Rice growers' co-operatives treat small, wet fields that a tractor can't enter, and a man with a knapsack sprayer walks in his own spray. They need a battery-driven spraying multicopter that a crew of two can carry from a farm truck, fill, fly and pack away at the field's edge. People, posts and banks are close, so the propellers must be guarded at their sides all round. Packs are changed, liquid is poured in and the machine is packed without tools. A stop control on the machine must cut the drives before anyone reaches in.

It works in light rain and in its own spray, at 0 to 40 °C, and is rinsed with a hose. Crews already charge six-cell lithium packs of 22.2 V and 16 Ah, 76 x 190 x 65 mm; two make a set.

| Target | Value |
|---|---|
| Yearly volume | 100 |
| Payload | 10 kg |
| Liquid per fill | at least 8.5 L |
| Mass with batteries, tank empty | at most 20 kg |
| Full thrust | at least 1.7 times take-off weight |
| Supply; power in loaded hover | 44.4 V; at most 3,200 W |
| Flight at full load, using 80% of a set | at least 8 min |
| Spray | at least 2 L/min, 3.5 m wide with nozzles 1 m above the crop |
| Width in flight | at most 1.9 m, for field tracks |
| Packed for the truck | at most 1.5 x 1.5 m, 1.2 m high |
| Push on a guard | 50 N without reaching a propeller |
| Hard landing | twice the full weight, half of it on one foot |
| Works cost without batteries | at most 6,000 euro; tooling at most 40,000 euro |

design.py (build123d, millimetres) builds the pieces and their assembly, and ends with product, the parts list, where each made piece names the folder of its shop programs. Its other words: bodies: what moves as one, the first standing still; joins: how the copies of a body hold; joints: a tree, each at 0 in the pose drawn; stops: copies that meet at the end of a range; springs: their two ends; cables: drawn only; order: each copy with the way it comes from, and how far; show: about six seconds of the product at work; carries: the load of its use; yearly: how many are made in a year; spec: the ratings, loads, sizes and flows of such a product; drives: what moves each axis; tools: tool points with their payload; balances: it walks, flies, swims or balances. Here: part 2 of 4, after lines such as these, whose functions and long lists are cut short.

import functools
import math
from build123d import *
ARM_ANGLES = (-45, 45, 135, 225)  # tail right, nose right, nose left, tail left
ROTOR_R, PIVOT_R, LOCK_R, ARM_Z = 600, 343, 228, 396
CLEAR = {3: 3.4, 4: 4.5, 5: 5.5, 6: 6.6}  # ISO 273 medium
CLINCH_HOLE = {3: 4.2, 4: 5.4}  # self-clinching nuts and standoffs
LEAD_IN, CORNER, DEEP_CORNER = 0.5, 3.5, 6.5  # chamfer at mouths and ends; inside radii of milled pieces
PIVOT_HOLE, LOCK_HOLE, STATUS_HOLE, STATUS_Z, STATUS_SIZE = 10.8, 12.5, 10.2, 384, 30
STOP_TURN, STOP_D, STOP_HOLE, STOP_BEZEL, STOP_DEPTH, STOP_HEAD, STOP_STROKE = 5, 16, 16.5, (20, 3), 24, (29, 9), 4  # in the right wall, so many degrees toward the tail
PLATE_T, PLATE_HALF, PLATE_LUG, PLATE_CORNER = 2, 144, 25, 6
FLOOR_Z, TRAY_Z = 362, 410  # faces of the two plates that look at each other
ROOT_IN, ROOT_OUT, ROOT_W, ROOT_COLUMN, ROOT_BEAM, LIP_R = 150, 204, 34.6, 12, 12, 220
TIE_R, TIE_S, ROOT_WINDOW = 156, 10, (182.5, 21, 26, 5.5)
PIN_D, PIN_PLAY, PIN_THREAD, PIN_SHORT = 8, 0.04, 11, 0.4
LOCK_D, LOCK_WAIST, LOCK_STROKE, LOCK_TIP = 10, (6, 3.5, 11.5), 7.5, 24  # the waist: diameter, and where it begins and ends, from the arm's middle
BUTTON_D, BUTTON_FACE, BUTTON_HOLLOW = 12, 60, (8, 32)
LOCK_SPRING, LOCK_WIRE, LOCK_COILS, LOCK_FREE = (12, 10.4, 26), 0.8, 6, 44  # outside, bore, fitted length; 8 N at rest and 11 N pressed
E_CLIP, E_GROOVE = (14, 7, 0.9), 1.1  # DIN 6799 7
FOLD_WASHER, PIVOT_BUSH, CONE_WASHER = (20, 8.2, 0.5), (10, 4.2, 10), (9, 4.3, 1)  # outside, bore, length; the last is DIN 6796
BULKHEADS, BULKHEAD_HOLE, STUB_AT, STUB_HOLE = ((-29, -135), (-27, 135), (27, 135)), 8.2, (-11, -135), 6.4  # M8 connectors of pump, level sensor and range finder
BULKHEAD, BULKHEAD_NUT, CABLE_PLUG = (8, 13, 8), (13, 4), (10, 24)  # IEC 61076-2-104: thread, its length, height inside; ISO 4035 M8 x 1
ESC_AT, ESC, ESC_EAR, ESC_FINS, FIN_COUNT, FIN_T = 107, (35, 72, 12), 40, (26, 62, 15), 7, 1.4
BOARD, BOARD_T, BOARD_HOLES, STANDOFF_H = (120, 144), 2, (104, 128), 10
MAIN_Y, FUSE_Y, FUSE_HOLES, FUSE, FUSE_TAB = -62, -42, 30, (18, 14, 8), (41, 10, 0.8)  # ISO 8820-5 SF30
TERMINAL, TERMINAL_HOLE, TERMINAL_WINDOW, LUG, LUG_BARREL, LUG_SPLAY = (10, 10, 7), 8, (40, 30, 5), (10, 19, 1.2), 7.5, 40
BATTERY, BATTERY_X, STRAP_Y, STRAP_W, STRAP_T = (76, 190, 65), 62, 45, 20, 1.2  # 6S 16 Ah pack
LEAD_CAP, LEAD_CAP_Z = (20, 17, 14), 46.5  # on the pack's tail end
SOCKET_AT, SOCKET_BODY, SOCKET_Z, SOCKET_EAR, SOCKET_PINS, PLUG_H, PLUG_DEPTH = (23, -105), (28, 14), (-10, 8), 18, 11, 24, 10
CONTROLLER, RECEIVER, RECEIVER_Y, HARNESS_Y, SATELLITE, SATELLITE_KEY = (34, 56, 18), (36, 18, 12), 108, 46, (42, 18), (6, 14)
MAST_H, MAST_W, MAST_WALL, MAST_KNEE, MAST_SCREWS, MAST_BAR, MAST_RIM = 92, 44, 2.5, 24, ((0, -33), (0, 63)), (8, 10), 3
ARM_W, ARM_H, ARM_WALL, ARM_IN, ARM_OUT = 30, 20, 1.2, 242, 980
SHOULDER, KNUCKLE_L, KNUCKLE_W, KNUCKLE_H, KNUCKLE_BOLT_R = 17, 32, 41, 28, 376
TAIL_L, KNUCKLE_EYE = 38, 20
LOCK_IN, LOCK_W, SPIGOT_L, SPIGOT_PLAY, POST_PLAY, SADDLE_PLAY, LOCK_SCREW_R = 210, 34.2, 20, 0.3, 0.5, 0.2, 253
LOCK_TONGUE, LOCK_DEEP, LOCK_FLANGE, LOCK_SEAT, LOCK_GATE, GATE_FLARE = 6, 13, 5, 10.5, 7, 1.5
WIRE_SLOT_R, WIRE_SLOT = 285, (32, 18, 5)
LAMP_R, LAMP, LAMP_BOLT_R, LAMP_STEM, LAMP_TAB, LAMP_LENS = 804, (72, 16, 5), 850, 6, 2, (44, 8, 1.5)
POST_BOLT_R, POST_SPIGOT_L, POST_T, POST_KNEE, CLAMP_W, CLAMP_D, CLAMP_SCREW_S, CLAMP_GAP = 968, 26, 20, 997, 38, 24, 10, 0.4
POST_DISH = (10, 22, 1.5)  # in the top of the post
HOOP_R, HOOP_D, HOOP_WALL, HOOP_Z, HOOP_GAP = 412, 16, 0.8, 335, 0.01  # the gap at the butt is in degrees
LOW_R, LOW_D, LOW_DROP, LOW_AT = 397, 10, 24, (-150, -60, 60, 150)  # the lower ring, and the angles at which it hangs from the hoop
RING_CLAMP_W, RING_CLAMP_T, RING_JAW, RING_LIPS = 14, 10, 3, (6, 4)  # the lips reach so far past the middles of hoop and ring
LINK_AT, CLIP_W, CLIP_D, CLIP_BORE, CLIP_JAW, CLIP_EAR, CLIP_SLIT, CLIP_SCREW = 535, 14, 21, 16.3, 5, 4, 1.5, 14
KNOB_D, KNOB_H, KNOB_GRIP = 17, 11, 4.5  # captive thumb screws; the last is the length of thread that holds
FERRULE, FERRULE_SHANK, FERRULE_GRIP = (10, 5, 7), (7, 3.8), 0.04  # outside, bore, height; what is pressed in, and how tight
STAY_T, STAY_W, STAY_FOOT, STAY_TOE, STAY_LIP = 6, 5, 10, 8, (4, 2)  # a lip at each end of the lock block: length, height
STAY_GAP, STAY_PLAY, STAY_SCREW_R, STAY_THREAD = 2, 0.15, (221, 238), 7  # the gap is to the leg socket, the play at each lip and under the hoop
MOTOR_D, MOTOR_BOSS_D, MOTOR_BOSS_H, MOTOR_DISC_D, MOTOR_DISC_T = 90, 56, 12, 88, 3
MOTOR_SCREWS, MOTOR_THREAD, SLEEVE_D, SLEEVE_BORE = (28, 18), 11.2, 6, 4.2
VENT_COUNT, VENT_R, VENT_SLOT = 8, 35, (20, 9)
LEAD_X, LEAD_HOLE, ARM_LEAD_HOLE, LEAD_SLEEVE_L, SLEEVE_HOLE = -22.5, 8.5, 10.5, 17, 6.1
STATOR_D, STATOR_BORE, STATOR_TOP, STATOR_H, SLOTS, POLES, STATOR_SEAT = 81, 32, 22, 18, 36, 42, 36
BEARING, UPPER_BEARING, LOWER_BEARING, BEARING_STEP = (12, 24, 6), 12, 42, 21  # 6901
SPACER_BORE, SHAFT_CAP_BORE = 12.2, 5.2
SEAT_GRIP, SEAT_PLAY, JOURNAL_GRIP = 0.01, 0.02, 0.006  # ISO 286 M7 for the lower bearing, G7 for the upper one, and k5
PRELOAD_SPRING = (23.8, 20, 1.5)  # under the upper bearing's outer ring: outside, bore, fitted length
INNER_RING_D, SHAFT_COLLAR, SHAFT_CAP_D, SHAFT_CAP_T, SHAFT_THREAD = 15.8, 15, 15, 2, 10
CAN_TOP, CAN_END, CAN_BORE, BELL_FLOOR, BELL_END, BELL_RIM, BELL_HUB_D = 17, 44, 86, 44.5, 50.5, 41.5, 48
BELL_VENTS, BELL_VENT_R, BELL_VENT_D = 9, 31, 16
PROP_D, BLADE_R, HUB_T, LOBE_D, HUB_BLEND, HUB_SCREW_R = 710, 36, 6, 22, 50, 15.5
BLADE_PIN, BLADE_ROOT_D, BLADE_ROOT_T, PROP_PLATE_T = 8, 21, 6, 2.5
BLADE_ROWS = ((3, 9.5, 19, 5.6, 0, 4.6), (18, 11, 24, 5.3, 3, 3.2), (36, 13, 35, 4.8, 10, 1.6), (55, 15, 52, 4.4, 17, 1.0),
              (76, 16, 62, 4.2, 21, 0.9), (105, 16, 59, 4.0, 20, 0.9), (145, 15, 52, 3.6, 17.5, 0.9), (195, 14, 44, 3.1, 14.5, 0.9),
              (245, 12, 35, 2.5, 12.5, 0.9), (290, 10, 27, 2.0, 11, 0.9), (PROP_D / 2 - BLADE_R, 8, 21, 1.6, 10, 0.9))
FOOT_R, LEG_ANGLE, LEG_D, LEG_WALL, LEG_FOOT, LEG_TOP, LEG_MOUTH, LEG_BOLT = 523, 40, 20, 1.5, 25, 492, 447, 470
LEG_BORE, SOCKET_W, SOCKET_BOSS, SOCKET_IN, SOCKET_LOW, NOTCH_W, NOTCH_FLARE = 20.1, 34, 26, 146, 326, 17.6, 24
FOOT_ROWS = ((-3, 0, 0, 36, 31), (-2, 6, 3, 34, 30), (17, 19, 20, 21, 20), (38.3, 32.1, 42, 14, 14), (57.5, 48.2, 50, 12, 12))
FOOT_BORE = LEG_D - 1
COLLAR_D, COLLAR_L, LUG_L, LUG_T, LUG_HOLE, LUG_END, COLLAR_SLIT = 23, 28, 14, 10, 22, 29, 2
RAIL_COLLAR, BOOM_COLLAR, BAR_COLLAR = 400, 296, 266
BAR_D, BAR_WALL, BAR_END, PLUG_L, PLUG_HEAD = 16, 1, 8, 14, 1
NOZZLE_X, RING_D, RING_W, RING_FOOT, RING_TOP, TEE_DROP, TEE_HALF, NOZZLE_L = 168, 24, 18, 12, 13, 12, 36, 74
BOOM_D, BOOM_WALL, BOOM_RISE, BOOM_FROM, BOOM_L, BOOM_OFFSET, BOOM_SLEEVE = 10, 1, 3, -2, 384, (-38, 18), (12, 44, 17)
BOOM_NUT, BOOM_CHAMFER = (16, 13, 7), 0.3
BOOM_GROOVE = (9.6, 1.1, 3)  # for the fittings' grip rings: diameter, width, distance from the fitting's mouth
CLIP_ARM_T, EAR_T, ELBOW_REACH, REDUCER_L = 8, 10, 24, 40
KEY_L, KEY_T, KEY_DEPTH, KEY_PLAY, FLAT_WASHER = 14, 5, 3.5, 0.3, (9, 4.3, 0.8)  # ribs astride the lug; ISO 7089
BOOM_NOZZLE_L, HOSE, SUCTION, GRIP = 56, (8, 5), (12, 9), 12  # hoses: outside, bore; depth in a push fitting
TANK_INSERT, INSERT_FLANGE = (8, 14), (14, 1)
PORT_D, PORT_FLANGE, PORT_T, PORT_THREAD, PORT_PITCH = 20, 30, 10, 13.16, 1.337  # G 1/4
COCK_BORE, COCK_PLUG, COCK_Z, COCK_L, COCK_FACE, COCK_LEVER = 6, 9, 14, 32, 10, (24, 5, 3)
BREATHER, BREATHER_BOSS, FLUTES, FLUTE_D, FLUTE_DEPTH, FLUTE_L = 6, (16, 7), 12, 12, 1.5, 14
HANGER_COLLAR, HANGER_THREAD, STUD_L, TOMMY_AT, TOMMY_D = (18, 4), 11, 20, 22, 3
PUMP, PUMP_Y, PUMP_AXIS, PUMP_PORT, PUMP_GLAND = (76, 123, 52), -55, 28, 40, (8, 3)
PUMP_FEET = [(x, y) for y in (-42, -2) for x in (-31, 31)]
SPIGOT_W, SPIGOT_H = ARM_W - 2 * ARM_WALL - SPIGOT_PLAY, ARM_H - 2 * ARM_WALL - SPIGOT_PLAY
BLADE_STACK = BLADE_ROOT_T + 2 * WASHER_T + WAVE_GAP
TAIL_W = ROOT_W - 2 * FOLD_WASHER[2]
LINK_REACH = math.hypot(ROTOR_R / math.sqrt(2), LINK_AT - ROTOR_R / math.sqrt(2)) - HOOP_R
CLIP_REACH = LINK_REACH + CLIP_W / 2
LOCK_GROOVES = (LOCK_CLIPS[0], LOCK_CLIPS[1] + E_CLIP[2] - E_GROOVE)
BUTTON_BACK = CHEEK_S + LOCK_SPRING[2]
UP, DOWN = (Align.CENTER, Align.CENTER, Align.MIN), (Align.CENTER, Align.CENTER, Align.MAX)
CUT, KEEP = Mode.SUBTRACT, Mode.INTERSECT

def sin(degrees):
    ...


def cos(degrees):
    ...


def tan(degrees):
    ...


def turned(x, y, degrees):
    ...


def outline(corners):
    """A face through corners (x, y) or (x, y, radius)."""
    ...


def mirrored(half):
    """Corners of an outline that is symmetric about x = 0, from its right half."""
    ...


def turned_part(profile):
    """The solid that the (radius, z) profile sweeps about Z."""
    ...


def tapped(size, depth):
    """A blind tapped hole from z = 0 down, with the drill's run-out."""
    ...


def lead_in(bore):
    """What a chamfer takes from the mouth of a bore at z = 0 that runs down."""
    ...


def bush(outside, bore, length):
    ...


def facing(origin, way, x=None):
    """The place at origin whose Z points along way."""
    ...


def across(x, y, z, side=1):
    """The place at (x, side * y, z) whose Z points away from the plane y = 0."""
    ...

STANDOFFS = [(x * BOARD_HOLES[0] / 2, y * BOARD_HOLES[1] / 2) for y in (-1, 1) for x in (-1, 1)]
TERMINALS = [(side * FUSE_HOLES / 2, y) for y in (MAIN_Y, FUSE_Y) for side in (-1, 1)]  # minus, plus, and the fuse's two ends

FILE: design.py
def make_lock_pin():
    """Runs in both cheeks; Z is from the arm's middle. Pressing its hollow button brings the waist into the lock block's gate."""
    radius, (waist, first, last), (hollow, deep) = (LOCK_D - PIN_PLAY) / 2, LOCK_WAIST, BUTTON_HOLLOW
    floor = BUTTON_FACE - deep
    with BuildPart() as pin:
        add(turned_part([(0, -LOCK_TIP), (radius - LEAD_IN, -LOCK_TIP), (radius, LEAD_IN - LOCK_TIP), (radius, BUTTON_BACK), (BUTTON_D / 2, BUTTON_BACK), (BUTTON_D / 2, BUTTON_FACE - LEAD_IN),
                         (BUTTON_D / 2 - LEAD_IN, BUTTON_FACE), (hollow / 2, BUTTON_FACE), (hollow / 2, floor), (0, floor - hollow / 2 * tan(31))]))
        for size, start, width in ((waist, first, last - first), *((E_CLIP[1], z, E_GROOVE) for z in LOCK_GROOVES)):
            with Locations((0, 0, start)):
                add(bush(BUTTON_D, size, width), mode=CUT)
    return pin.part


def make_lock_spring():
    return bush(*LOCK_SPRING)


def make_pivot_bush():
    return bush(*PIVOT_BUSH)


def make_distribution_board():
    with BuildPart() as board:
        with BuildSketch():
            RectangleRounded(*BOARD, 4)
            with Locations(*STANDOFFS):
                Circle(1.6, mode=CUT)
            with Locations(*TERMINALS):
                Circle(TERMINAL_HOLE / 2, mode=CUT)
        extrude(amount=BOARD_T)
    return board.part


# ---------------------------------------------------------------- Arms
def make_knuckle():
    """A saddle over the arm, about the pivot."""
    end, half = SHOULDER + KNUCKLE_L, KNUCKLE_H / 2
    with BuildPart() as knuckle:
        with BuildSketch(Plane.XZ):
            add(outline([(-TAIL_L, half, 2), (-TAIL_L, 0, 4), (-8, -half, 10), (end, -half, 2), (end, half, 2)]))
            Circle(PIN_D / 2, mode=CUT)
            with Locations((KNUCKLE_BOLT_R - PIVOT_R, 0)):
                Circle(CLEAR[4] / 2, mode=CUT)
        extrude(amount=KNUCKLE_W / 2, both=True)
        with Locations(across(SHOULDER, TAIL_W / 2, 0), across(SHOULDER, TAIL_W / 2, 0, -1)):
            Box(2 * TAIL_L, 2 * KNUCKLE_H, KNUCKLE_W, align=(Align.MAX, Align.CENTER, Align.MIN), mode=CUT)
        with Locations((0, 0, ARM_H / 2 + SADDLE_PLAY)):
            Box(4 * TAIL_L, ARM_W + SADDLE_PLAY, KNUCKLE_H, align=DOWN, mode=CUT)
        with Locations((SHOULDER + KNUCKLE_L / 2, 0)):
            Hole(KNUCKLE_EYE / 2)
        with Locations(across(0, TAIL_W / 2, 0), across(0, TAIL_W / 2, 0, -1)):
            add(lead_in(PIN_D), mode=CUT)
    return knuckle.part


MOTOR_HOLES = [(x * MOTOR_SCREWS[0] / 2, y * MOTOR_SCREWS[1] / 2) for x in (-1, 1) for y in (-1, 1)]
ARM_CROSS_HOLES = ((PIVOT_R, PIN_D), (KNUCKLE_BOLT_R, CLEAR[4]), (LAMP_R, LAMP_STEM), (LAMP_BOLT_R, SLEEVE_HOLE), (POST_BOLT_R, CLEAR[4]))


def make_arm():
    with BuildPart() as arm:
        with BuildSketch(Plane.YZ.offset(ARM_IN - PIVOT_R)):
            RectangleRounded(ARM_W, ARM_H, ARM_WALL)
            Rectangle(ARM_W - 2 * ARM_WALL, ARM_H - 2 * ARM_WALL, mode=CUT)
        extrude(amount=ARM_OUT - ARM_IN)
        for r, size in ARM_CROSS_HOLES:
            with Locations(across(r - PIVOT_R, 0, 0)):
                Hole(size / 2)
        with BuildSketch():
            with Locations((WIRE_SLOT_R - PIVOT_R, 0)):
                RectangleRounded(*WIRE_SLOT)
            with Locations(*[(ROTOR_R - PIVOT_R + x, y) for x, y in MOTOR_HOLES]):
                Circle(SLEEVE_HOLE / 2)
        extrude(amount=ARM_H, mode=CUT)
        with BuildSketch():
            with Locations((LOCK_SCREW_R - PIVOT_R, 0), *[(ROTOR_R - PIVOT_R + x, y) for x, y in MOTOR_HOLES]):
                Circle(CLEAR[4] / 2)
            with Locations((ROTOR_R - PIVOT_R + LEAD_X, 0)):
                Circle(ARM_LEAD_HOLE / 2)
        extrude(amount=-ARM_H, mode=CUT)
    return arm.part


def lock_gate():
    """The mouth of the keyhole, seen along the lock pin: it passes the pin's waist and nothing thicker."""
    return mirrored([(LOCK_GATE / 2, 0), (LOCK_GATE / 2, SPIGOT_H / 2 - GATE_FLARE), (LOCK_GATE / 2 + GATE_FLARE, SPIGOT_H / 2)])


def make_lock_block():
    """Plugs the arm's inner end. Its origin is the seat of the lock pin, in a tongue that butts on the pin, and keeps the arm cocked up, until the button is pressed."""
    nose, shoulder, end, relief = LOCK_IN - LOCK_R, ARM_IN - LOCK_R, ARM_IN + SPIGOT_L - LOCK_R, CORNER
    half = [(nose, LOCK_TONGUE / 2, 1), (shoulder - LOCK_FLANGE, LOCK_TONGUE / 2, CORNER), (shoulder - LOCK_FLANGE, LOCK_W / 2, 2), (shoulder, LOCK_W / 2), (shoulder, SPIGOT_W / 2),
            (end - 1, SPIGOT_W / 2), (end, SPIGOT_W / 2 - 1)]
    with BuildPart() as block:
        with BuildSketch(Plane.XY.offset(SPIGOT_H / 2)):
            add(outline([*half, *((c[0], -c[1], *c[2:]) for c in reversed(half))]))
            with GridLocations(0, SPIGOT_W, 1, 2):
                with Locations((shoulder + relief, 0)):
                    Circle(relief, mode=CUT)
            with Locations((LOCK_SCREW_R - LOCK_R, 0)):
                Circle(2, mode=CUT)
        extrude(amount=-SPIGOT_H / 2 - LOCK_DEEP)
        with Locations((shoulder, 0, -SPIGOT_H / 2)):
            Box(SPIGOT_L, LOCK_W, LOCK_DEEP, align=(Align.MIN, Align.CENTER, Align.MAX), mode=CUT)
        with BuildSketch(Plane.XZ):
            Circle(LOCK_SEAT / 2)
            add(outline(lock_gate()))
        extrude(amount=LOCK_TONGUE, both=True, mode=CUT)
        with Locations(*[facing((r - LOCK_R, 0, -LOCK_DEEP), (0, 0, -1)) for r in STAY_SCREW_R]):
            add(tapped(3, STAY_THREAD), mode=CUT)
    return block.part


def make_motor_sleeve():
    return bush(SLEEVE_D, SLEEVE_BORE, ARM_H - ARM_WALL)


def make_lamp_sleeve():
    return bush(SLEEVE_D, SLEEVE_BORE, ARM_W)


HOOP_OUT, HOOP_DROP = ROTOR_R + HOOP_R - ARM_OUT, ARM_Z - HOOP_Z
INSERT_Z, POST_WALL, POWDER_HOLE = HOOP_D / 2 + 0.5, 2.4, 9
POST_HOLLOW = [(-5, 6, 3), (16, 6, 4), (34.4, -44, 3), (18.2, -44, 3), (4, -6, 3), (-5, -6, 3)]


def make_drop_post():
    """Plugs the arm's outer end, which is its origin, and forms the upper half of the hoop's clamp."""
    half, seat = ARM_H / 2, CLAMP_GAP / 2 - HOOP_DROP
    with BuildPart() as post:
        with BuildSketch(Plane.XZ):
            add(outline([(0, half), (POST_KNEE - ARM_OUT, half, 8), (HOOP_OUT + POST_T / 2 + 1, seat), (HOOP_OUT - POST_T / 2, seat), (3, -half, 3), (0, -half)]))
        extrude(amount=ARM_W / 2, both=True)
        fillet([e for e in post.edges() if abs(e.center().Y) > ARM_W / 2 - 0.1 and e.center().X > 0.1 and e.center().Z > seat + 0.1], ARM_WALL)
        with Locations((HOOP_OUT, 0, -HOOP_DROP)):
            Cylinder(CLAMP_D / 2, CLAMP_W, rotation=(90, 0, 0))
        split(bisect_by=Plane.XY.offset(seat), keep=Keep.TOP)
        Box(POST_SPIGOT_L, ARM_W - 2 * ARM_WALL - POST_PLAY, ARM_H - 2 * ARM_WALL - POST_PLAY, align=(Align.MAX, Align.CENTER, Align.CENTER))
        chamfer(post.faces().sort_by(Axis.X)[0].edges(), 1)
        with BuildSketch(Plane.XZ):
            add(outline(POST_HOLLOW))
        extrude(amount=SPIGOT_W / 2 - POST_WALL, both=True, mode=CUT)
        with BuildSketch(Plane.XY.offset(half)):
            with Locations((POST_DISH[0] / 2 + 2, 0)):
                RectangleRounded(*POST_DISH[:2], 3)
        extrude(amount=-POST_DISH[2], mode=CUT)
        with Locations(across(POST_BOLT_R - ARM_OUT, 0, 0)):
            Hole(CLEAR[4] / 2)
        with Locations((HOOP_OUT - 3, 0, -HOOP_DROP)):
            Cylinder(POWDER_HOLE / 2, HOOP_D + 5, align=UP, mode=CUT)
        with Locations((HOOP_OUT - HOOP_R, 0, -HOOP_DROP)):
            Torus(HOOP_R, HOOP_D / 2 + 0.02, rotation=(0, 0, 180), mode=CUT)
        with Locations(*[(HOOP_OUT, s, -HOOP_DROP) for s in (-CLAMP_SCREW_S, CLAMP_SCREW_S)]):
            Cylinder(2, INSERT_Z + 7, align=UP, mode=CUT)
    return post.part


def make_post_cap():
    with BuildPart() as cap:
        Cylinder(CLAMP_D / 2 - 0.5, CLAMP_W, rotation=(90, 0, 0))
        with GridLocations(0, 2 * CLAMP_SCREW_S, 1, 2):
            Cylinder(5, CLAMP_D / 2, align=DOWN)
            Hole(CLEAR[3] / 2)
        split(bisect_by=Plane.XY.offset(-CLAMP_GAP / 2), keep=Keep.BOTTOM)
        with Locations((-HOOP_R, 0, 0)):
            Torus(HOOP_R, HOOP_D / 2 + 0.02, rotation=(0, 0, 180), mode=CUT)
    return cap.part


LOW_REACH = math.hypot(HOOP_R - LOW_R, LOW_DROP)
LOW_SCREW_Z = (LOW_D / 2 - HOOP_D / 2 - LOW_REACH) / 2  # midway between the tubes
# Places on the hoop's centreline, X along it and Z pointing away from the lower ring's tube
LOW_HANGS = [Rot(0, 0, angle) * facing((HOOP_R, 0, 0), (HOOP_R - LOW_R, 0, LOW_DROP), (0, 1, 0)) for angle in LOW_AT]


def make_hoop():
    """Its two ends butt at +X, inside the post's clamp."""
    with BuildPart() as hoop:
        with BuildSketch(Plane.XZ.rotated((0, 0, HOOP_GAP / 2))):
            with Locations((HOOP_R, 0)):
                Circle(HOOP_D / 2)
                Circle(HOOP_D / 2 - HOOP_WALL, mode=CUT)
        revolve(axis=Axis.Z, revolution_arc=360 - HOOP_GAP)
        with Locations((HOOP_R, -CLAMP_SCREW_S), (HOOP_R, CLAMP_SCREW_S)):
            Cylinder(CLEAR[3] / 2, 2 * HOOP_D, mode=CUT)
    return hoop.part


def make_lower_ring():
    """Keeps a hand from reaching in under the hoop, whose centre is its origin. Its two ends are welded together at +X, under the post."""
    with BuildPart() as ring:
        with BuildSketch(Plane.XZ.rotated((0, 0, HOOP_GAP))):
            with Locations((LOW_R, -LOW_DROP)):
                Circle(LOW_D / 2)
                Circle(LOW_D / 2 - HOOP_WALL, mode=CUT)
        revolve(axis=Axis.Z, revolution_arc=360 - 2 * HOOP_GAP)
    return ring.part


def make_ring_clamp():
    """Half of a clamp round hoop and lower ring, about the hoop's centreline. Its twin faces it across y = 0."""
    play, (over, under) = CLIP_BORE - HOOP_D, RING_LIPS
    tubes = ((0, HOOP_D / 2), (-LOW_REACH, LOW_D / 2))
    with BuildPart() as clamp:
        with BuildSketch(Plane.YZ):
            Rectangle(RING_CLAMP_T, LOW_REACH, align=(Align.CENTER, Align.MAX))
            for z, radius in tubes:
                with Locations((0, z)):
                    Circle(radius + RING_JAW)
            with Locations((CLAMP_GAP / 2, over)):
                Rectangle(HOOP_D, over + LOW_REACH + under, align=(Align.MIN, Align.MAX), mode=KEEP)
            for z, radius in tubes:
                with Locations((0, z)):
                    Circle(radius + play / 2, mode=CUT)
        extrude(amount=RING_CLAMP_W / 2, both=True)
        with Locations(across(0, 0, LOW_SCREW_Z)):
            Hole(CLEAR[3] / 2)
    return clamp.part


def make_hoop_stay():
    """A hook under the lock block, about the lock pin. Its toe closes the leg socket's notch, and carries the hoop's inner arc while the arm folds."""
    seat, arc, rest = ARM_Z - LOCK_DEEP, ROTOR_R - HOOP_R, HOOP_Z - HOOP_D / 2 - STAY_PLAY
    inner, crook, heel, top, bend = ROOT_OUT + STAY_GAP, SOCKET_LOW - STAY_GAP, ARM_IN + STAY_LIP[0], seat + STAY_LIP[1], STAY_T / 2
    lip = lambda r, way: [(r, seat), (r, top - LEAD_IN), (r + way * LEAD_IN, top)]
    side = [(inner, top), *lip(LOCK_IN - STAY_PLAY, -1)[::-1], *lip(ARM_IN + STAY_PLAY, 1), (heel, top), (heel, seat - STAY_FOOT, 2),
            (inner + STAY_W, seat - STAY_FOOT, bend), (inner + STAY_W, crook - STAY_W, bend + STAY_W), (arc, crook - STAY_W, bend),
            (arc - STAY_TOE / 2, rest, 1), (arc + STAY_TOE / 2, rest, bend), (arc + STAY_TOE, crook, bend), (inner, crook, bend)]
    with BuildPart() as stay:
        with BuildSketch():
            add(outline([(c[0] - LOCK_R, c[1] - ARM_Z, *c[2:]) for c in side]))
        extrude(amount=STAY_T)
        with Locations(*[across(r - LOCK_R, -LOCK_DEEP, STAY_T / 2) for r in STAY_SCREW_R]):
            Hole(CLEAR[3] / 2)
    return stay.part


def clip_plan():
    jaw, end = -CLIP_SLIT - CLIP_EAR, CLIP_SCREW + 3.5
    with BuildSketch() as plan:
        Circle(CLIP_D / 2)
        add(outline([(0, jaw), (end, jaw), (end, 0, CORNER), (CLIP_REACH, 0), (CLIP_REACH, CLIP_JAW), (0, CLIP_JAW)]))
        fillet([v for v in plan.vertices() if abs(math.hypot(v.X, v.Y) - CLIP_D / 2) < 0.01 and v.X > 0], CORNER)
    return plan.sketch


def hoop_clip(threaded):
    """A slit ring with a tongue; the tongues of two neighbouring hoops lie on each other under a thumb screw, which stays in the upper one."""
    with BuildPart() as clip:
        with BuildSketch():
            add(clip_plan())
            Circle(CLIP_BORE / 2, mode=CUT)
            Rectangle(CLIP_REACH, CLIP_SLIT, align=(Align.MIN, Align.MAX), mode=CUT)
        extrude(amount=CLIP_W / 2, both=True)
        with Locations((0, 0, CLIP_W / 2), facing((0, 0, -CLIP_W / 2), (0, 0, -1))):
            add(lead_in(CLIP_BORE), mode=CUT)
        with BuildSketch(Plane.XZ):
            with Locations((LINK_REACH, 0)):
                Rectangle(CLIP_W, 2 * CLIP_W, align=(Align.MIN, Align.CENTER))
                Circle(CLIP_W / 2, mode=CUT)
                Circle(2 if threaded else FERRULE_SHANK[0] / 2)
            with Locations((CLIP_SCREW, 0)):
                Circle(1.5)
        extrude(amount=CLIP_D, both=True, mode=CUT)
        with Locations(across(CLIP_SCREW, 0, 0, -1)):
            Cylinder(CLEAR[3] / 2, CLIP_D, align=UP, mode=CUT)
    return clip.part


def make_lower_clip():
    return hoop_clip(True)


def make_upper_clip():
    return hoop_clip(False)


# ---------------------------------------------------------------- Motors and propellers: Z is from the arm's underside
def make_motor_base():
    """The lower bearing is pressed in and takes the thrust; the upper one slides in its seat, on a wave spring."""
    disc, seat, end = MOTOR_BOSS_H + MOTOR_DISC_T, (BEARING[1] - SEAT_GRIP) / 2, -LOWER_BEARING
    slide, step = (BEARING[1] + SEAT_PLAY) / 2, -UPPER_BEARING - PRELOAD_SPRING[2]
    with BuildPart() as base:
        add(turned_part([(slide + LEAD_IN, 0), (MOTOR_BOSS_D / 2, 0), (MOTOR_BOSS_D / 2, -MOTOR_BOSS_H), (MOTOR_DISC_D / 2 - 1, -MOTOR_BOSS_H), (MOTOR_DISC_D / 2, -MOTOR_BOSS_H - 1),
                         (MOTOR_DISC_D / 2, -disc), (STATOR_SEAT / 2, -disc), (STATOR_SEAT / 2, -STATOR_TOP), (STATOR_BORE / 2 - 0.02, -STATOR_TOP),
                         (STATOR_BORE / 2 - 0.02, end + LEAD_IN), (STATOR_BORE / 2 - 0.02 - LEAD_IN, end), (seat + LEAD_IN, end), (seat, end + LEAD_IN), (seat, end + BEARING[2]),
                         (BEARING_STEP / 2, end + BEARING[2]), (BEARING_STEP / 2, step), (slide, step), (slide, -LEAD_IN)]))
        with BuildSketch():
            with PolarLocations(VENT_R, VENT_COUNT, 180 / VENT_COUNT):
                SlotOverall(*VENT_SLOT, rotation=90)
            with Locations((LEAD_X, 0)):
                Circle(LEAD_HOLE / 2)
        extrude(amount=-disc, mode=CUT)
        with Locations(*MOTOR_HOLES):
            add(tapped(4, MOTOR_THREAD), mode=CUT)
    return base.part


def make_stator():
    """36 wound teeth on a laminated yoke."""
    yoke = 27
    with BuildPart() as stator:
        Cylinder(yoke, STATOR_H, align=DOWN)
        with PolarLocations(0, SLOTS), Locations((0, 0, -STATOR_H / 2)):
            with Locations(((yoke + STATOR_D / 2) / 2 - 0.5, 0)):
                Box(STATOR_D / 2 - yoke + 0.8, 2.6, STATOR_H)
            with Locations((yoke + 6.5, 0)):
                Box(11, 4.4, STATOR_H + 7)
        Hole(STATOR_BORE / 2)
    return stator.part


def make_magnet_ring():
    """A steel can lined with 42 magnets; Z is from its top."""
    with BuildPart() as ring:
        add(bush(MOTOR_D, CAN_BORE, CAN_END - CAN_TOP).moved(Pos(0, 0, CAN_TOP - CAN_END)))
        with PolarLocations(CAN_BORE / 2 - 0.8, POLES), Locations((0, 0, CAN_TOP - STATOR_TOP)):
            Box(2.4, 5, STATOR_H, align=DOWN)
    return ring.part


HUB_SCREWS = [turned(HUB_SCREW_R, 0, 60 + 120 * k) for k in range(3)]


def make_motor_bell():
    spigot, bore = CAN_BORE / 2 - 0.02, BEARING[0] / 2
    with BuildPart() as bell:
        add(turned_part([(bore, -BELL_FLOOR - LEAD_IN), (bore + LEAD_IN, -BELL_FLOOR), (STATOR_D / 2, -BELL_FLOOR), (STATOR_D / 2, -BELL_RIM), (spigot - LEAD_IN, -BELL_RIM), (spigot, -BELL_RIM - LEAD_IN), (spigot, -CAN_END),
                         (MOTOR_D / 2, -CAN_END), (MOTOR_D / 2, -CAN_END - 2), (BELL_HUB_D / 2, -BELL_END), (bore, -BELL_END)]))
        with PolarLocations(BELL_VENT_R, BELL_VENTS):
            Hole(BELL_VENT_D / 2)
        with Locations(*HUB_SCREWS):
            Hole(2)
    return bell.part


SHAFT_ENDS = (BEARING[2] - UPPER_BEARING - 0.2, 0.2 - BELL_END)


def make_motor_shaft():
    (top, end), journal, collar = SHAFT_ENDS, (BEARING[0] + JOURNAL_GRIP) / 2, SHAFT_COLLAR / 2
    stub = BEARING[0] / 2 - 0.02
    with BuildPart() as shaft:
        add(turned_part([(0, top), (journal - LEAD_IN, top), (journal, top - LEAD_IN), (journal, -LOWER_BEARING), (collar, -LOWER_BEARING), (collar, -BELL_FLOOR),
                         (stub, -BELL_FLOOR), (stub, end + LEAD_IN), (stub - LEAD_IN, end), (0, end)]))
        with Locations((0, 0, top), facing((0, 0, end), (0, 0, -1))):
            add(tapped(5, SHAFT_THREAD), mode=CUT)
    return shaft.part


def make_bearing_spacer():
    return bush(SHAFT_COLLAR, SPACER_BORE, LOWER_BEARING - BEARING[2] - UPPER_BEARING)


def make_shaft_cap():
    return bush(SHAFT_CAP_D - 0.04, SHAFT_CAP_BORE, SHAFT_CAP_T)


def trefoil(width, blend):
    """Three round-ended arms out to the blade pivots."""
    corners = []
    for angle in (0, 120, 240):
        corners += [(*turned(BLADE_R + width / 2, s * width / 2, angle), width / 2) for s in (-1, 1)] + [(*turned(width / 2 / sin(60), 0, angle + 60), blend)]
    return outline(corners)


def make_propeller_hub():
    """The plate is screwed tight on the pins' ends; a wave spring under each blade gives the friction."""
    with BuildPart() as hub:
        with BuildSketch():
            add(trefoil(LOBE_D, HUB_BLEND))
            Circle(SHAFT_CAP_D / 2, mode=CUT)
            with Locations(*HUB_SCREWS):
                Circle(CLEAR[4] / 2, mode=CUT)
        extrude(amount=-HUB_T)
        with PolarLocations(BLADE_R, 3):
            Cylinder(BLADE_PIN / 2, HUB_T + BLADE_STACK, align=DOWN)
        chamfer(hub.edges().group_by(Axis.Z)[0], LEAD_IN)
        with PolarLocations(BLADE_R, 3):
            Hole(2)
        add(lead_in(SHAFT_CAP_D), mode=CUT)
    return hub.part


def make_propeller_plate():
    with BuildPart() as plate:
        with BuildSketch():
            add(trefoil(16, 6))
            with PolarLocations(BLADE_R, 3):
                Circle(CLEAR[4] / 2, mode=CUT)
        extrude(amount=PROP_PLATE_T)
    return plate.part


def chord_point(row, share, hand):
    """A point of a blade section's chord, from the leading edge (0) to the trailing edge (1)."""
    x, lead, chord, _, pitch, _ = row
    ahead = lead - share * chord
    return Vector(x, hand * ahead * cos(pitch), ahead * sin(pitch))


def aerofoil(row, hand):
    thick, edge = row[3], row[5]
    shares = (0, 0.04, 0.12, 0.3, 0.5, 0.75, 1)
    heights = (0, 0.5, 0.82, 1, 0.88, 0.52, 0)
    skins = [[chord_point(row, u, hand) + Vector(0, 0, way * (edge / 2 + (thick - edge) * part * h)) for u, h in zip(shares, heights)]
             for way, part in ((1, 1 - 0.1 * edge), (-1, 0.1 * edge))]
    curves = [Edge.make_spline(skin, parameters=[u**0.7 for u in shares]) for skin in skins]
    return Wire([curves[0], Edge.make_line(skins[0][-1], skins[1][-1]), curves[1], Edge.make_line(skins[1][0], skins[0][0])])


@functools.cache
def blade_of(hand):
    """About its pivot; hand +1 turns anticlockwise seen from above and blows downward."""
    with BuildPart() as blade:
        add(Solid.make_loft([aerofoil(row, hand) for row in BLADE_ROWS]))
        Cylinder(BLADE_ROOT_D / 2, BLADE_ROOT_T)
        Hole(BLADE_PIN / 2 + 0.1)
    return blade.part


def make_clockwise_blade():
    return blade_of(-1)


def make_anticlockwise_blade():
    return blade_of(1)


# ---------------------------------------------------------------- Landing gear
def on_leg(length, off=0):
    """Radius and height of a point so far up a leg, and so far off its axis toward the sky."""
    return FOOT_R - length * cos(LEG_ANGLE) + off * sin(LEG_ANGLE), length * sin(LEG_ANGLE) + off * cos(LEG_ANGLE)


def leg_place(length):
    r, z = on_leg(length)
    return facing((r, 0, z), (-cos(LEG_ANGLE), 0, sin(LEG_ANGLE)), (sin(LEG_ANGLE), 0, cos(LEG_ANGLE)))


SOCKET_ORIGIN = Pos(TIE_R, 0, FLOOR_Z - PLATE_T)
SOCKET_MOUTH, SOCKET_BOLT = SOCKET_ORIGIN.inverse() * leg_place(LEG_MOUTH), SOCKET_ORIGIN.inverse() * leg_place(LEG_BOLT) * Rot(90, 0, 0)
SOCKET_STEP, SOCKET_THREAD = SOCKET_LOW - FLOOR_Z + PLATE_T, 16.5
SOCKET_POCKET = (27, 0, 32, 26, 12, 6)  # x, y, length, width, depth, corner radius
SOCKET_WINDOW = [(152, 338, 3.5), (*on_leg(495, 13.5), 3.5), (*on_leg(471, 13.5), 3.5), (173, 338, 3.5)]
SOCKET_ROUND = 8  # from the mouth: so far the boss is round underneath, where it passes the tank's shoulder


def socket_side():
    top, half, notch_r, notch = FLOOR_Z - PLATE_T, SOCKET_BOSS / 2, ROTOR_R - HOOP_R + 0.25, NOTCH_W / 2
    inner = notch_r - notch
    neck_z = on_leg(LEG_MOUTH, half)[1] + (on_leg(LEG_MOUTH, half)[0] - inner) * tan(LEG_ANGLE)
    finger = notch_r + notch / cos(NOTCH_FLARE) + (HOOP_Z - SOCKET_LOW) * tan(NOTCH_FLARE)
    crown = finger - (HOOP_Z + notch - SOCKET_LOW) * tan(NOTCH_FLARE)
    side = [(SOCKET_IN, top), (*on_leg(LEG_TOP + 11, half), DEEP_CORNER), (*on_leg(LEG_TOP + 11, -half), 6), on_leg(LEG_MOUTH, -half), on_leg(LEG_MOUTH, half), (inner, neck_z, DEEP_CORNER),
            (inner, HOOP_Z + notch, notch), (crown, HOOP_Z + notch, notch), (finger, SOCKET_LOW), (ROOT_OUT, SOCKET_LOW), (ROOT_OUT, top)]
    with BuildSketch(Plane.XZ) as view:
        for corners, mode in ((side, Mode.ADD), (SOCKET_WINDOW, CUT)):
            add(outline([(c[0] - TIE_R, c[1] - top, *c[2:]) for c in corners]), mode=mode)
    return view.sketch


def make_leg_socket():
    """Takes a leg, and in its notch the hoop's inner arc. The origin is between the tie bolts, under the bottom plate."""
    with BuildPart() as socket:
        extrude(socket_side(), amount=SOCKET_W / 2, both=True)
        with Locations(*[(0, s * (SOCKET_BOSS + SOCKET_W) / 2, SOCKET_STEP) for s in (-1, 1)]):
            Box(120, SOCKET_W, 80, align=DOWN, mode=CUT)
        with BuildSketch(Plane(SOCKET_MOUTH)):
            Rectangle(SOCKET_BOSS, SOCKET_W, align=(Align.MAX, Align.CENTER))
            Circle(SOCKET_BOSS / 2, mode=CUT)
        extrude(amount=SOCKET_ROUND, mode=CUT)
        with Locations(SOCKET_MOUTH):
            Cylinder(LEG_BORE / 2, LEG_TOP - LEG_MOUTH, align=UP, mode=CUT)
        with Locations(SOCKET_MOUTH * Rot(180, 0, 0)):
            add(lead_in(LEG_BORE), mode=CUT)
        with Locations(SOCKET_BOLT):
            Hole(CLEAR[4] / 2)
        with Locations((0, -TIE_S), (0, TIE_S)):
            add(tapped(5, SOCKET_THREAD), mode=CUT)
        with BuildSketch():
            with Locations(SOCKET_POCKET[:2]):
                RectangleRounded(*SOCKET_POCKET[2:4], SOCKET_POCKET[5])
        extrude(amount=-SOCKET_POCKET[4], mode=CUT)
    return socket.part


def make_leg():
    with BuildPart() as leg:
        add(bush(LEG_D, LEG_D - 2 * LEG_WALL, LEG_TOP - LEG_FOOT))
        with Locations(across(0, 0, LEG_BOLT - LEG_FOOT)):
            Hole(CLEAR[4] / 2)
    return leg.part


FOOT_SOCKET = Pos(-FOOT_R, 0, 0) * leg_place(LEG_FOOT)


@functools.cache
def foot_body():
    with BuildPart() as foot:
        for inward, z, lean, long, wide in FOOT_ROWS:
            with BuildSketch(Plane(origin=(-inward, 0, z), x_dir=(cos(lean), 0, sin(lean)), z_dir=(-sin(lean), 0, cos(lean)))):
                Ellipse(long, wide)
        loft()
    return foot.part


def make_foot():
    with BuildPart() as foot:
        add(foot_body())
        with Locations(FOOT_SOCKET):
            Cylinder(FOOT_BORE / 2, 60, align=UP, mode=CUT)
    return foot.part


def collar_plan():
    with BuildSketch() as plan:
        Circle(COLLAR_D / 2)
        Rectangle(LUG_END, LUG_T, align=(Align.MIN, Align.CENTER))
        fillet([v for v in plan.vertices() if 1 < v.X < LUG_END - 1 and abs(abs(v.Y) - LUG_T / 2) < 0.01], CORNER)
    return plan.sketch


def make_collar():
    """A slit clamp on a leg; the bolt through its lug also carries a rail, the bar or a boom."""
    with BuildPart() as collar:
        extrude(collar_plan(), amount=LUG_L / 2, both=True)
        with Locations((0, 0, LUG_L / 2)):
            Cylinder(COLLAR_D / 2, COLLAR_L - LUG_L, align=UP)
        Hole(LEG_BORE / 2)
        with Locations((0, 0, COLLAR_L - LUG_L / 2), facing((0, 0, -LUG_L / 2), (0, 0, -1))):
            add(lead_in(LEG_BORE), mode=CUT)
        Box(LUG_END + 1, COLLAR_SLIT, 2 * COLLAR_L, align=(Align.MIN, Align.CENTER, Align.CENTER), mode=CUT)
        with Locations(across(LUG_HOLE, 0, 0)):
            Hole(CLEAR[4] / 2)
    return collar.part


def collar_place(arm, length, toward):
    """A collar on that arm's leg, with its lug as nearly toward a direction as it can lie."""
    leg = Plane(Rot(0, 0, ARM_ANGLES[arm]) * leg_place(length))
    return facing(leg.origin, leg.z_dir, Vector(toward) - leg.z_dir * leg.z_dir.dot(Vector(toward)))


def on_lug(collar, out, x):
    """The place on a collar's bolt, so far out from the slit on its sky side; Z points out."""
    plane = Plane(collar)
    way = plane.y_dir * math.copysign(1, plane.y_dir.Z)
    return facing(plane.origin + plane.x_dir * LUG_HOLE + way * out, way, x)


RAIL_COLLARS = [collar_place(k, RAIL_COLLAR, (0, y, 0)) for k, y in enumerate((1, -1, -1, 1))]
BAR_COLLARS = [collar_place(k, BAR_COLLAR, (x, 0, 0)) for k, x in ((3, 1), (0, -1))]
BOOM_COLLARS = [collar_place(k, BOOM_COLLAR, (x, 0, 0)) for k, x in ((3, -1), (0, 1))]
RAIL_ENDS = [on_lug(c, LUG_T / 2 + BAR_D / 2, (0, y, 0)) for c, y in zip(RAIL_COLLARS, (1, -1, -1, 1))]
BAR_ENDS = [on_lug(c, -LUG_T / 2 - BAR_D / 2, (x, 0, 0)) for c, x in zip(BAR_COLLARS, (1, -1))]
RAIL_SPAN, BAR_SPAN = -2 * RAIL_ENDS[0].position.Y, -2 * BAR_ENDS[0].position.X
BAR_TILT = math.degrees(math.acos(Plane(BAR_ENDS[0]).z_dir.Z))


def rail_tube(span, nozzles=()):
    """A tube along X between two collars, from its first bolt."""
    with BuildPart() as rail:
        with BuildSketch(Plane.YZ.offset(-BAR_END)):
            Circle(BAR_D / 2)
            Circle(BAR_D / 2 - BAR_WALL, mode=CUT)
        extrude(amount=span + 2 * BAR_END)
        with Locations((0, 0), (span, 0), *[Pos(span / 2 + x, 0, 0) * Rot(-BAR_TILT, 0, 0) for x in nozzles]):
            Hole(CLEAR[4] / 2)
    return rail.part


def make_cross_bar():
    return rail_tube(BAR_SPAN, (-NOZZLE_X, NOZZLE_X))


def make_side_rail():
    return rail_tube(RAIL_SPAN)


def make_tube_plug():
    """Closes a rail and bears the bolt's squeeze; Z runs into the tube."""
    shank = BAR_D / 2 - BAR_WALL - 0.1
    with BuildPart() as plug:
        add(turned_part([(0, -PLUG_HEAD), (BAR_D / 2 - LEAD_IN, -PLUG_HEAD), (BAR_D / 2 - LEAD_IN, 0), (shank, 0), (shank, PLUG_L - LEAD_IN), (shank - LEAD_IN, PLUG_L), (0, PLUG_L)]))
        with Locations(facing((0, 0, BAR_END), (1, 0, 0))):
            Hole(CLEAR[4] / 2)
    return plug.part


# ---------------------------------------------------------------- Spray bar
def make_nozzle_ring():
    with BuildPart() as ring:
        Cylinder(RING_D / 2, RING_W, rotation=(0, 90, 0))
        Cylinder(5.5, RING_TOP, align=UP)
        Box(RING_W, 16, RING_FOOT, align=DOWN)
        Cylinder(BAR_D / 2 + 0.1, RING_W, rotation=(0, 90, 0), mode=CUT)
        Hole(CLEAR[4] / 2)
    return ring.part


BOOM_CLIPS = [on_lug(collar, LUG_T / 2, (1, 0, 0)) * Rot(0, 0, side * BOOM_RISE) for collar, side in zip(BOOM_COLLARS, (-1, 1))]
BOOM_EAR = (sum(BOOM_SLEEVE[:2]) / 2, BOOM_OFFSET[0] - 12.5, BOOM_OFFSET[1])

def boom_clip(side):
    """Keyed and bolted on a collar's lug, which is its origin; its slit sleeve grips the boom. side 1 is the right one."""
    (y, z), (first, last, size) = BOOM_OFFSET, BOOM_SLEEVE
    lug = Plane(BOOM_CLIPS[1].inverse() * BOOM_COLLARS[1]).x_dir
    with BuildPart() as clip:
        with BuildSketch():
            add(outline([(-10, 5, 6), (first + 6, y - 5, 3), (last, y - 5, 3), (last, y + 8, 3), (5, 11, 6)]))
        extrude(amount=CLIP_ARM_T)
        with Locations(facing((0, 0, -KEY_DEPTH), (0, 0, 1), lug)):
            Box(KEY_L, LUG_L + KEY_PLAY + 2 * KEY_T, KEY_DEPTH + CLIP_ARM_T, align=UP)
            Box(KEY_L, LUG_L + KEY_PLAY, KEY_DEPTH, align=UP, mode=CUT)
        with Locations((last, y, 0)):
            Box(last - first - 8, 10, z, align=(Align.MAX, Align.CENTER, Align.MIN))
        with Locations((BOOM_EAR[0], y, z)):
            Cylinder(size / 2, last - first, rotation=(0, 90, 0))
            Box(14, 17, EAR_T, align=(Align.CENTER, Align.MAX, Align.CENTER))
            Cylinder(BOOM_D / 2 + 0.05, last - first, rotation=(0, 90, 0), mode=CUT)
            Box(last - first, 20, 1.2, align=(Align.CENTER, Align.MAX, Align.CENTER), mode=CUT)
        with Locations(BOOM_EAR):
            Cylinder(CLEAR[3] / 2, EAR_T, mode=CUT)
        Hole(CLEAR[4] / 2)
        if side < 0:
            mirror(about=Plane.YZ, mode=Mode.REPLACE)
    return clip.part


def make_left_boom_clip():
    return boom_clip(-1)


def make_right_boom_clip():
    return boom_clip(1)


def make_boom():
    """Grooved at both ends, where the fittings' grip rings lie."""
    (size, width, inside), wall = BOOM_GROOVE, BOOM_D / 2 - BOOM_WALL
    with BuildPart() as boom:
        add(turned_part([(wall, 0), (BOOM_D / 2 - BOOM_CHAMFER, 0), (BOOM_D / 2, BOOM_CHAMFER), (BOOM_D / 2, BOOM_L - BOOM_CHAMFER), (BOOM_D / 2 - BOOM_CHAMFER, BOOM_L), (wall, BOOM_L)]))
        with Locations((0, 0, GRIP - inside - width), (0, 0, BOOM_L - GRIP + inside)):
            add(bush(BOOM_D + 1, size, width), mode=CUT)
    return boom.part


# ---------------------------------------------------------------- Bought parts
def hexagon(flats, height):
    with BuildPart() as prism:
        with BuildSketch():
            RegularPolygon(flats / 2, 6, major_radius=False)
        extrude(amount=height)
    return prism.part


@functools.cache
def make_screw(kind, size, length):
    """ISO 4762 "socket", ISO 7380 "button", or a pan-head "tapping" screw."""
    head, high, key = {"socket": {3: (5.5, 3, 2.5), 4: (7, 4, 3), 5: (8.5, 5, 4), 6: (10, 6, 5)}, "button": {3: (5.7, 1.65, 2), 4: (7.6, 2.2, 2.5), 5: (9.5, 2.75, 3)},
                       "tapping": {2.9: (5.5, 2.4, 2)}}[kind][size]
    crown = {"socket": [(head / 2 - size / 12, high), (head / 2, 0.9 * high)], "button": [(0.4 * size, high), (0.45 * head, 0.4 * high), (head / 2, 0.15 * high)],
             "tapping": [(1.8, high), (head / 2, 0.58 * high)]}[kind]
    tip = [(size / 2, 2.3 - length), (0.3, -length)] if kind == "tapping" else [(size / 2, 0.12 * size - length), (0.39 * size, -length)]
    with BuildPart() as screw:
        add(turned_part([(0, high), *crown, (head / 2, 0), (size / 2, 0), *tip, (0, -length)]))
        with Locations((0, 0, 0.45 * high)):
            add(hexagon(key, high), mode=CUT)
    return screw.part


@functools.cache
def make_lock_nut(size):
    flats, body, high = {3: (5.5, 2.4, 4), 4: (7, 3.2, 5)}[size]
    with BuildPart() as nut:
        add(hexagon(flats, body))
        with Locations((0, 0, body)):
            Cone(0.47 * flats, 0.4 * flats, high - body, align=UP)
        Hole(size / 2)
    return nut.part


def make_insert():
    with BuildPart() as insert:
        Cylinder(2, 6, align=DOWN)
        Hole(1.5)
    return insert.part


@functools.cache
def make_clinch_nut(size):
    body, high = {3: (6.3, 1.5), 4: (7.9, 2)}[size]
    with BuildPart() as nut:
        Cylinder(body / 2, high, align=UP)
        Cylinder(CLINCH_HOLE[size] / 2, 0.9, align=DOWN)
        Hole(size / 2)
    return nut.part


def make_thumb_screw(length):
    """Its knob bears on the ferrule, in which it stays when it is undone; the retainer and spring aren't drawn"""
    with BuildPart() as screw:
        with Locations((0, 0, LEAD_IN)):
            Cylinder(KNOB_D / 2, KNOB_H, align=UP)
        fillet(screw.edges().sort_by(Axis.Z)[-1], 3)
        with PolarLocations(KNOB_D / 2 + 0.8, 8):
            Cylinder(1.6, 2 * KNOB_H, align=UP, mode=CUT)
        Cylinder(FERRULE[0] / 2 + 0.6, FERRULE[2], align=UP, mode=CUT)
        with Locations((0, 0, FERRULE[2])):
            Cylinder(2, FERRULE[2] + length, align=DOWN)
    return screw.part


def make_ferrule():
    with BuildPart() as ferrule:
        Cylinder(FERRULE[0] / 2, FERRULE[2], align=UP)
        Cylinder((FERRULE_SHANK[0] + FERRULE_GRIP) / 2, FERRULE_SHANK[1], align=DOWN)
        Hole(FERRULE[1] / 2)
    return ferrule.part


def make_e_clip():
    with BuildPart() as clip:
        add(bush(*E_CLIP))
        Box(E_CLIP[0], 6, 2 * E_CLIP[2], align=(Align.MIN, Align.CENTER, Align.CENTER), mode=CUT)
    return clip.part


def make_tank_insert():
    with BuildPart() as insert:
        Cylinder(INSERT_FLANGE[0] / 2, INSERT_FLANGE[1], align=UP)
        Cylinder(TANK_INSERT[0] / 2, TANK_INSERT[1], align=DOWN)
        Hole(5 / 2)
    return insert.part


def make_stud():
    with BuildPart() as stud:
        Cylinder(5 / 2, STUD_L, align=DOWN)
        chamfer(stud.edges().sort_by(Axis.Z)[0], 0.6)
        with Locations((0, 0, -3)):
            add(hexagon(2.5, 3), mode=CUT)
    return stud.part


def thin_nut(flats, high, size):
    with BuildPart() as nut:
        add(hexagon(flats, high))
        Hole(size / 2)
    return nut.part


def make_lamp():
    with BuildPart() as lamp:
        with BuildSketch():
            RectangleRounded(*LAMP[:2], 4)
        extrude(amount=LAMP[2])
        fillet(lamp.faces().sort_by(Axis.Z)[-1].edges(), 3)
        with BuildSketch(Plane.XY.offset(LAMP[2])):
            SlotOverall(*LAMP_LENS[:2])
        extrude(amount=LAMP_LENS[2])
        fillet(lamp.faces().sort_by(Axis.Z)[-1].edges(), 1)
        with BuildSketch():
            with Locations((LAMP_BOLT_R - LAMP_R - 6, 0)):
                SlotCenterToCenter(12, 7)
        extrude(amount=LAMP_TAB)
        Cylinder(LAMP_STEM / 2 - 0.1, ARM_WALL, align=DOWN)
        with Locations((LAMP_BOLT_R - LAMP_R, 0)):
            Hole(CLEAR[3] / 2)
    return lamp.part


def make_status_bezel():
    with BuildPart() as bezel:
        with Locations((0, 0, 0.4)):
            Box(STATUS_SIZE, STATUS_SIZE, 4, align=UP)
            Cylinder(STATUS_HOLE / 2 - 0.1, 8, align=DOWN)
        with Locations((0, 0, 2.4)):
            Box(STATUS_SIZE - 6, STATUS_SIZE - 6, 2, align=UP, mode=CUT)
    return bezel.part


def make_status_lens():
    with BuildPart() as lens:
        Box(STATUS_SIZE - 6, STATUS_SIZE - 6, 2.5, align=UP)
        with Locations((0, 0, 2.5)):
            Cylinder(2, 1, align=DOWN, mode=CUT)
    return lens.part


def make_stop_switch():
    """Z is from the back of its bezel; the button's stem runs in it."""
    (bezel, high), stem = STOP_BEZEL, STOP_D / 4
    return turned_part([(0, -STOP_DEPTH), (STOP_D / 2 - 1, -STOP_DEPTH), (STOP_D / 2 - 1, -10), (STOP_D / 2, -10), (STOP_D / 2, 0), (bezel / 2, 0), (bezel / 2, high),
                        (stem, high), (stem, 0), (stem + 1.5, 0), (stem + 1.5, -3 - STOP_STROKE), (0, -3 - STOP_STROKE)])


def make_stop_button():
    (head, high), stem, under = STOP_HEAD, STOP_D / 4 - 0.1, STOP_BEZEL[1] + STOP_STROKE
    return turned_part([(0, -2), (stem + 1.5, -2), (stem + 1.5, 0), (stem, 0), (stem, under), (head / 2, under, 1), (head / 2, under + high, 5), (0, under + high)])


def puck(size, height, edge):
    with BuildPart() as disc:
        Cylinder(size / 2, height, align=UP)
        fillet(disc.edges().sort_by(Axis.Z)[-1], edge)
    return disc.part


def cased(sizes, corner=3):
    with BuildPart() as case:
        with BuildSketch():
            RectangleRounded(*sizes[:2], corner)
        extrude(amount=sizes[2])
        chamfer(case.faces().sort_by(Axis.Z)[-1].edges(), 1)
    return case.part


def make_stub_antenna():
    """Hangs under the bottom plate, which is z = 0, with its snap-in foot through it."""
    with BuildPart() as stub:
        add(turned_part([(0, PLATE_T + 3), (2.6, PLATE_T + 3), (STUB_HOLE / 2 + 0.4, PLATE_T), (STUB_HOLE / 2 - 0.05, PLATE_T), (STUB_HOLE / 2 - 0.05, 0),
                         (6, 0), (6, -14), (4.5, -16), (4.5, -32, 3), (0, -32)]))
    return stub.part


def make_bulkhead_socket():
    """Goes through the bottom plate from inside, so that its lead and plug stay in the hub; Z is from the plate's top."""
    size, length, high = BULKHEAD
    with BuildPart() as socket:
        add(hexagon(11, 3))
        Cylinder(size / 2, high, align=UP)
        Cylinder(size / 2, length, align=DOWN)
    return socket.part


def make_cable_plug():
    """Z is from its mouth."""
    (size, length), inside = CABLE_PLUG, BULKHEAD[1] - PLATE_T - BULKHEAD_NUT[1] - 1
    return turned_part([(0, -inside), (BULKHEAD[0] / 2, -inside), (BULKHEAD[0] / 2, 0), (size / 2, 0), (size / 2, -9), (size / 2 - 0.8, -10), (size / 2 - 0.8, 6 - length), (3, -length), (0, -length)])


def make_grommet(hole, wall):
    """In a wall from z = 0 up; it is pushed in from below."""
    waist_r = hole / 2
    bore = waist_r - 1.2
    return turned_part([(bore, -1.2), (waist_r + 1.5, -1.2), (waist_r + 1.5, 0), (waist_r, 0), (waist_r, wall), (waist_r + 1, wall), (waist_r - 0.5, wall + 1.5), (bore, wall + 1.5)])


def make_slot_grommet(wall):
    """In a wall from z = 0 down; it is pushed in from above."""
    with BuildPart() as grommet:
        for low, high, lip in ((0, 1.2, 1.5), (-wall, 0, 0), (-wall - 1, -wall, 0.8), (-wall - 1, 1.2, -1.2)):
            with BuildSketch(Plane.XY.offset(low)):
                RectangleRounded(WIRE_SLOT[0] + 2 * lip, WIRE_SLOT[1] + 2 * lip, WIRE_SLOT[2] + lip)
            extrude(amount=high - low, mode=CUT if lip < 0 else Mode.ADD)
    return grommet.part


def make_satellite_receiver():
    """Its cable gland lies in the mast's slot, and so points it to the nose."""
    with BuildPart() as receiver:
        add(puck(*SATELLITE, 3))
        with Locations((0, SATELLITE_KEY[1])):
            Cylinder(SATELLITE_KEY[0] / 2, 2 * MAST_WALL, align=DOWN)
    return receiver.part


def make_speed_controller():
    """Its base shuts a window in the bottom plate, through which its fins hang in the air under the belly."""
    wide, long, deep = ESC_FINS
    with BuildPart() as unit:
        add(cased(ESC))
        with GridLocations((wide - FIN_T) / (FIN_COUNT - 1), 0, FIN_COUNT, 1):
            Box(FIN_T, long, deep, align=DOWN)
        with BuildSketch():
            SlotCenterToCenter(2 * ESC_EAR, 8, rotation=90)
        extrude(amount=3)
        with GridLocations(0, 2 * ESC_EAR, 1, 2):
            Hole(CLEAR[3] / 2)
    return unit.part


def make_power_terminal():
    with BuildPart() as terminal:
        Box(*TERMINAL, align=UP)
        Cylinder(TERMINAL_HOLE / 2 - 0.1, BOARD_T + 0.5, align=DOWN)
        Hole(5 / 2)
    return terminal.part


def make_cable_lug():
    wide, reach, thick = LUG
    with BuildPart() as lug:
        with BuildSketch():
            add(outline(mirrored([(LUG_BARREL / 2, -reach / 2), (wide / 2, -wide / 2), (wide / 2, wide / 2, wide / 2)])))
            Circle(CLEAR[5] / 2, mode=CUT)
        extrude(amount=thick)
        with Locations(facing((0, -reach, LUG_BARREL / 2 + 0.1), (0, 1, 0))):
            Cylinder(LUG_BARREL / 2, reach / 2 + 1, align=UP)
    return lug.part


def make_main_fuse():
    with BuildPart() as fuse:
        with BuildSketch():
            RectangleRounded(*FUSE_TAB[:2], 2)
            with GridLocations(FUSE_HOLES, 0, 2, 1):
                Circle(CLEAR[5] / 2, mode=CUT)
        extrude(amount=FUSE_TAB[2])
        Box(*FUSE)
    return fuse.part


def make_battery():
    with BuildPart() as pack:
        Box(*BATTERY, align=UP)
        fillet(pack.edges().filter_by(Axis.Y), 4)
        with Locations(across(0, BATTERY[1] / 2, LEAD_CAP_Z, -1)):
            add(cased(LEAD_CAP))
    return pack.part


def make_strap():
    """Round a pack and the strip of plate under it; Z is from the plate's underside."""
    wide, high = BATTERY[0], BATTERY[2] + PLATE_T
    with BuildPart() as strap:
        with BuildSketch(Plane.XZ):
            add(outline(mirrored([(wide / 2 + STRAP_T, -STRAP_T, 1), (wide / 2 + STRAP_T, high + STRAP_T, 4 + STRAP_T)])))
            add(outline(mirrored([(wide / 2, 0), (wide / 2, high, 4)])), mode=CUT)
        extrude(amount=STRAP_W / 2, both=True)
    return strap.part


def make_battery_socket():
    (long, wide), (low, high) = SOCKET_BODY, SOCKET_Z
    with BuildPart() as socket:
        with Locations((0, 0, low)):
            Box(long, wide, high - low, align=UP)
        with BuildSketch():
            RectangleRounded(2 * SOCKET_EAR + 8, wide, 3)
        extrude(amount=3)
        with GridLocations(2 * SOCKET_EAR, 0, 2, 1):
            Hole(CLEAR[3] / 2)
        with Locations((0, 0, high)):
            Box(long - 3, wide - 3, PLUG_DEPTH, align=DOWN, mode=CUT)
    return socket.part


def make_battery_plug():
    with BuildPart() as plug:
        Box(SOCKET_BODY[0] - 3, SOCKET_BODY[1] - 2.96, PLUG_DEPTH, align=UP)
        with Locations((0, 0, PLUG_DEPTH)):
            add(cased((*SOCKET_BODY, PLUG_H - PLUG_DEPTH)))
    return plug.part


def push_port(hose, length):
    """The barrel of a push-in fitting; its mouth is z = 0 and looks along +Z."""
    with BuildPart() as port:
        add(turned_part([(0, 0), (hose / 2 + 2.5, 0), (hose / 2 + 2.5, -1.5), (hose / 2 + 1.5, -1.5), (hose / 2 + 1.5, -3), (hose / 2 + 3, -3), (hose / 2 + 3, -length), (0, -length)]))
    return port.part


def port_bore(hose, bore, length):
    return turned_part([(0, 0), (hose / 2, 0), (hose / 2, -GRIP), (bore / 2, -GRIP), (bore / 2, -length), (0, -length)])


def with_ports(body, ports, passages=()):
    """A fitting: ports are (mouth, way, hose, bore, length); passages are (start, way, bore, length)."""
    with BuildPart() as fitting:
        add(body)
        for mouth, way, hose, bore, length in ports:
            with Locations(facing(mouth, way)):
                add(push_port(hose, length))
        for mouth, way, hose, bore, length in ports:
            with Locations(facing(mouth, way)):
                add(port_bore(hose, bore, length), mode=CUT)
        for start, way, bore, length in passages:
            with Locations(facing(start, way)):
                Cylinder(bore / 2, length, align=UP, mode=CUT)
    return fitting.part


PUMP_INLET, PUMP_OUTLET = (-PUMP[0] / 2 - 6, PUMP_PORT, PUMP_AXIS), (PUMP[0] / 2 - 2, PUMP_PORT - 26, PUMP_AXIS)


def make_pump():
    length, high = PUMP[1], PUMP[2]
    with BuildPart() as pump:
        with Locations(facing((0, -length / 2, PUMP_AXIS), (0, 1, 0))):
            Cylinder(high - PUMP_AXIS, length - 40, align=UP)
        fillet(pump.edges().sort_by(Axis.Y)[0], 5)
        with Locations(across(0, length / 2, PUMP_AXIS, -1)):
            add(puck(*PUMP_GLAND, 1))
        with Locations((0, PUMP_PORT, 0)):
            add(cased((50, 2 * (length / 2 - PUMP_PORT), high), 6))
        with Locations((0, -22, 0)):
            add(cased((PUMP[0], 52, 3)))
            Box(24, 52, 8, align=UP)
        with Locations(*PUMP_FEET):
            Cylinder(CLEAR[4] / 2, 3, align=UP, mode=CUT)
        with Locations((0, PUMP_PORT, PUMP_AXIS)):
            Box(PUMP_OUTLET[0] + 7.5, 15, 15, align=(Align.MIN, Align.CENTER, Align.CENTER))
    return with_ports(pump.part, [(PUMP_INLET, (-1, 0, 0), *SUCTION, 24), (PUMP_OUTLET, (0, -1, 0), *HOSE, 26)], [((-26, PUMP_PORT, PUMP_AXIS), (1, 0, 0), 7, PUMP_OUTLET[0] + 30)])


ELBOW_MOUTH = (30, 0, 16)


def make_outlet_elbow():
    with BuildPart() as elbow:
        add(hexagon(17, 5))
        Cylinder(9.5, ELBOW_MOUTH[2] + 10, align=UP)
        Cylinder(PORT_THREAD / 2, 9, align=DOWN)
    return with_ports(elbow.part, [(ELBOW_MOUTH, (1, 0, 0), *SUCTION, ELBOW_MOUTH[0])], [((0, 0, -9), (0, 0, 1), 9.5, ELBOW_MOUTH[2] + 14)])


COCK_AXIS = facing((0, 0, COCK_Z), (-1, 0, 0), (0, -1, 0))  # Z runs out along the plug, X along the shut lever and Y along the open one


def make_drain_cock():
    _, wide, thick = COCK_LEVER
    with BuildPart() as cock:
        add(hexagon(17, 5))
        Cylinder(PORT_THREAD / 2, 9, align=DOWN)
        Cylinder(7, COCK_Z + 8, align=UP)
        Cylinder(5, COCK_L, align=UP)
        with Locations(COCK_AXIS * Pos(0, 0, -COCK_FACE)):
            Cylinder(7, 2 * COCK_FACE + thick, align=UP)
        with Locations(COCK_AXIS * Pos(-wide / 2, -wide / 2, COCK_FACE)):
            Box(20, 20, thick, align=(Align.MIN,) * 3, mode=CUT)
        with Locations(COCK_AXIS):
            Cylinder(COCK_PLUG / 2, COCK_FACE + 4, mode=CUT)
            Cylinder(wide / 2, COCK_FACE, align=UP, mode=CUT)
        Hole(COCK_BORE / 2)
    return cock.part


def make_drain_lever():
    """The cock's plug and its lever, about the plug's axis."""
    long, wide, thick = COCK_LEVER
    with BuildPart() as lever:
        Cylinder(COCK_PLUG / 2 - 0.02, COCK_FACE + 3.9)
        Cylinder(wide / 2 - 0.05, COCK_FACE + 1, align=UP)
        with BuildSketch(Plane.XY.offset(COCK_FACE + 0.1)):
            SlotCenterPoint((long / 2, 0), (0, 0), wide)
        extrude(amount=thick)
        Cylinder(COCK_BORE / 2, COCK_PLUG, rotation=(0, 90, 0), mode=CUT)
    return lever.part


def make_breather():
    with BuildPart() as valve:
        add(hexagon(10, 4))
        add(puck(9, 8, 2))
        Cylinder(BREATHER / 2, 2 * BREATHER, align=DOWN)
        Hole(1)
    return valve.part
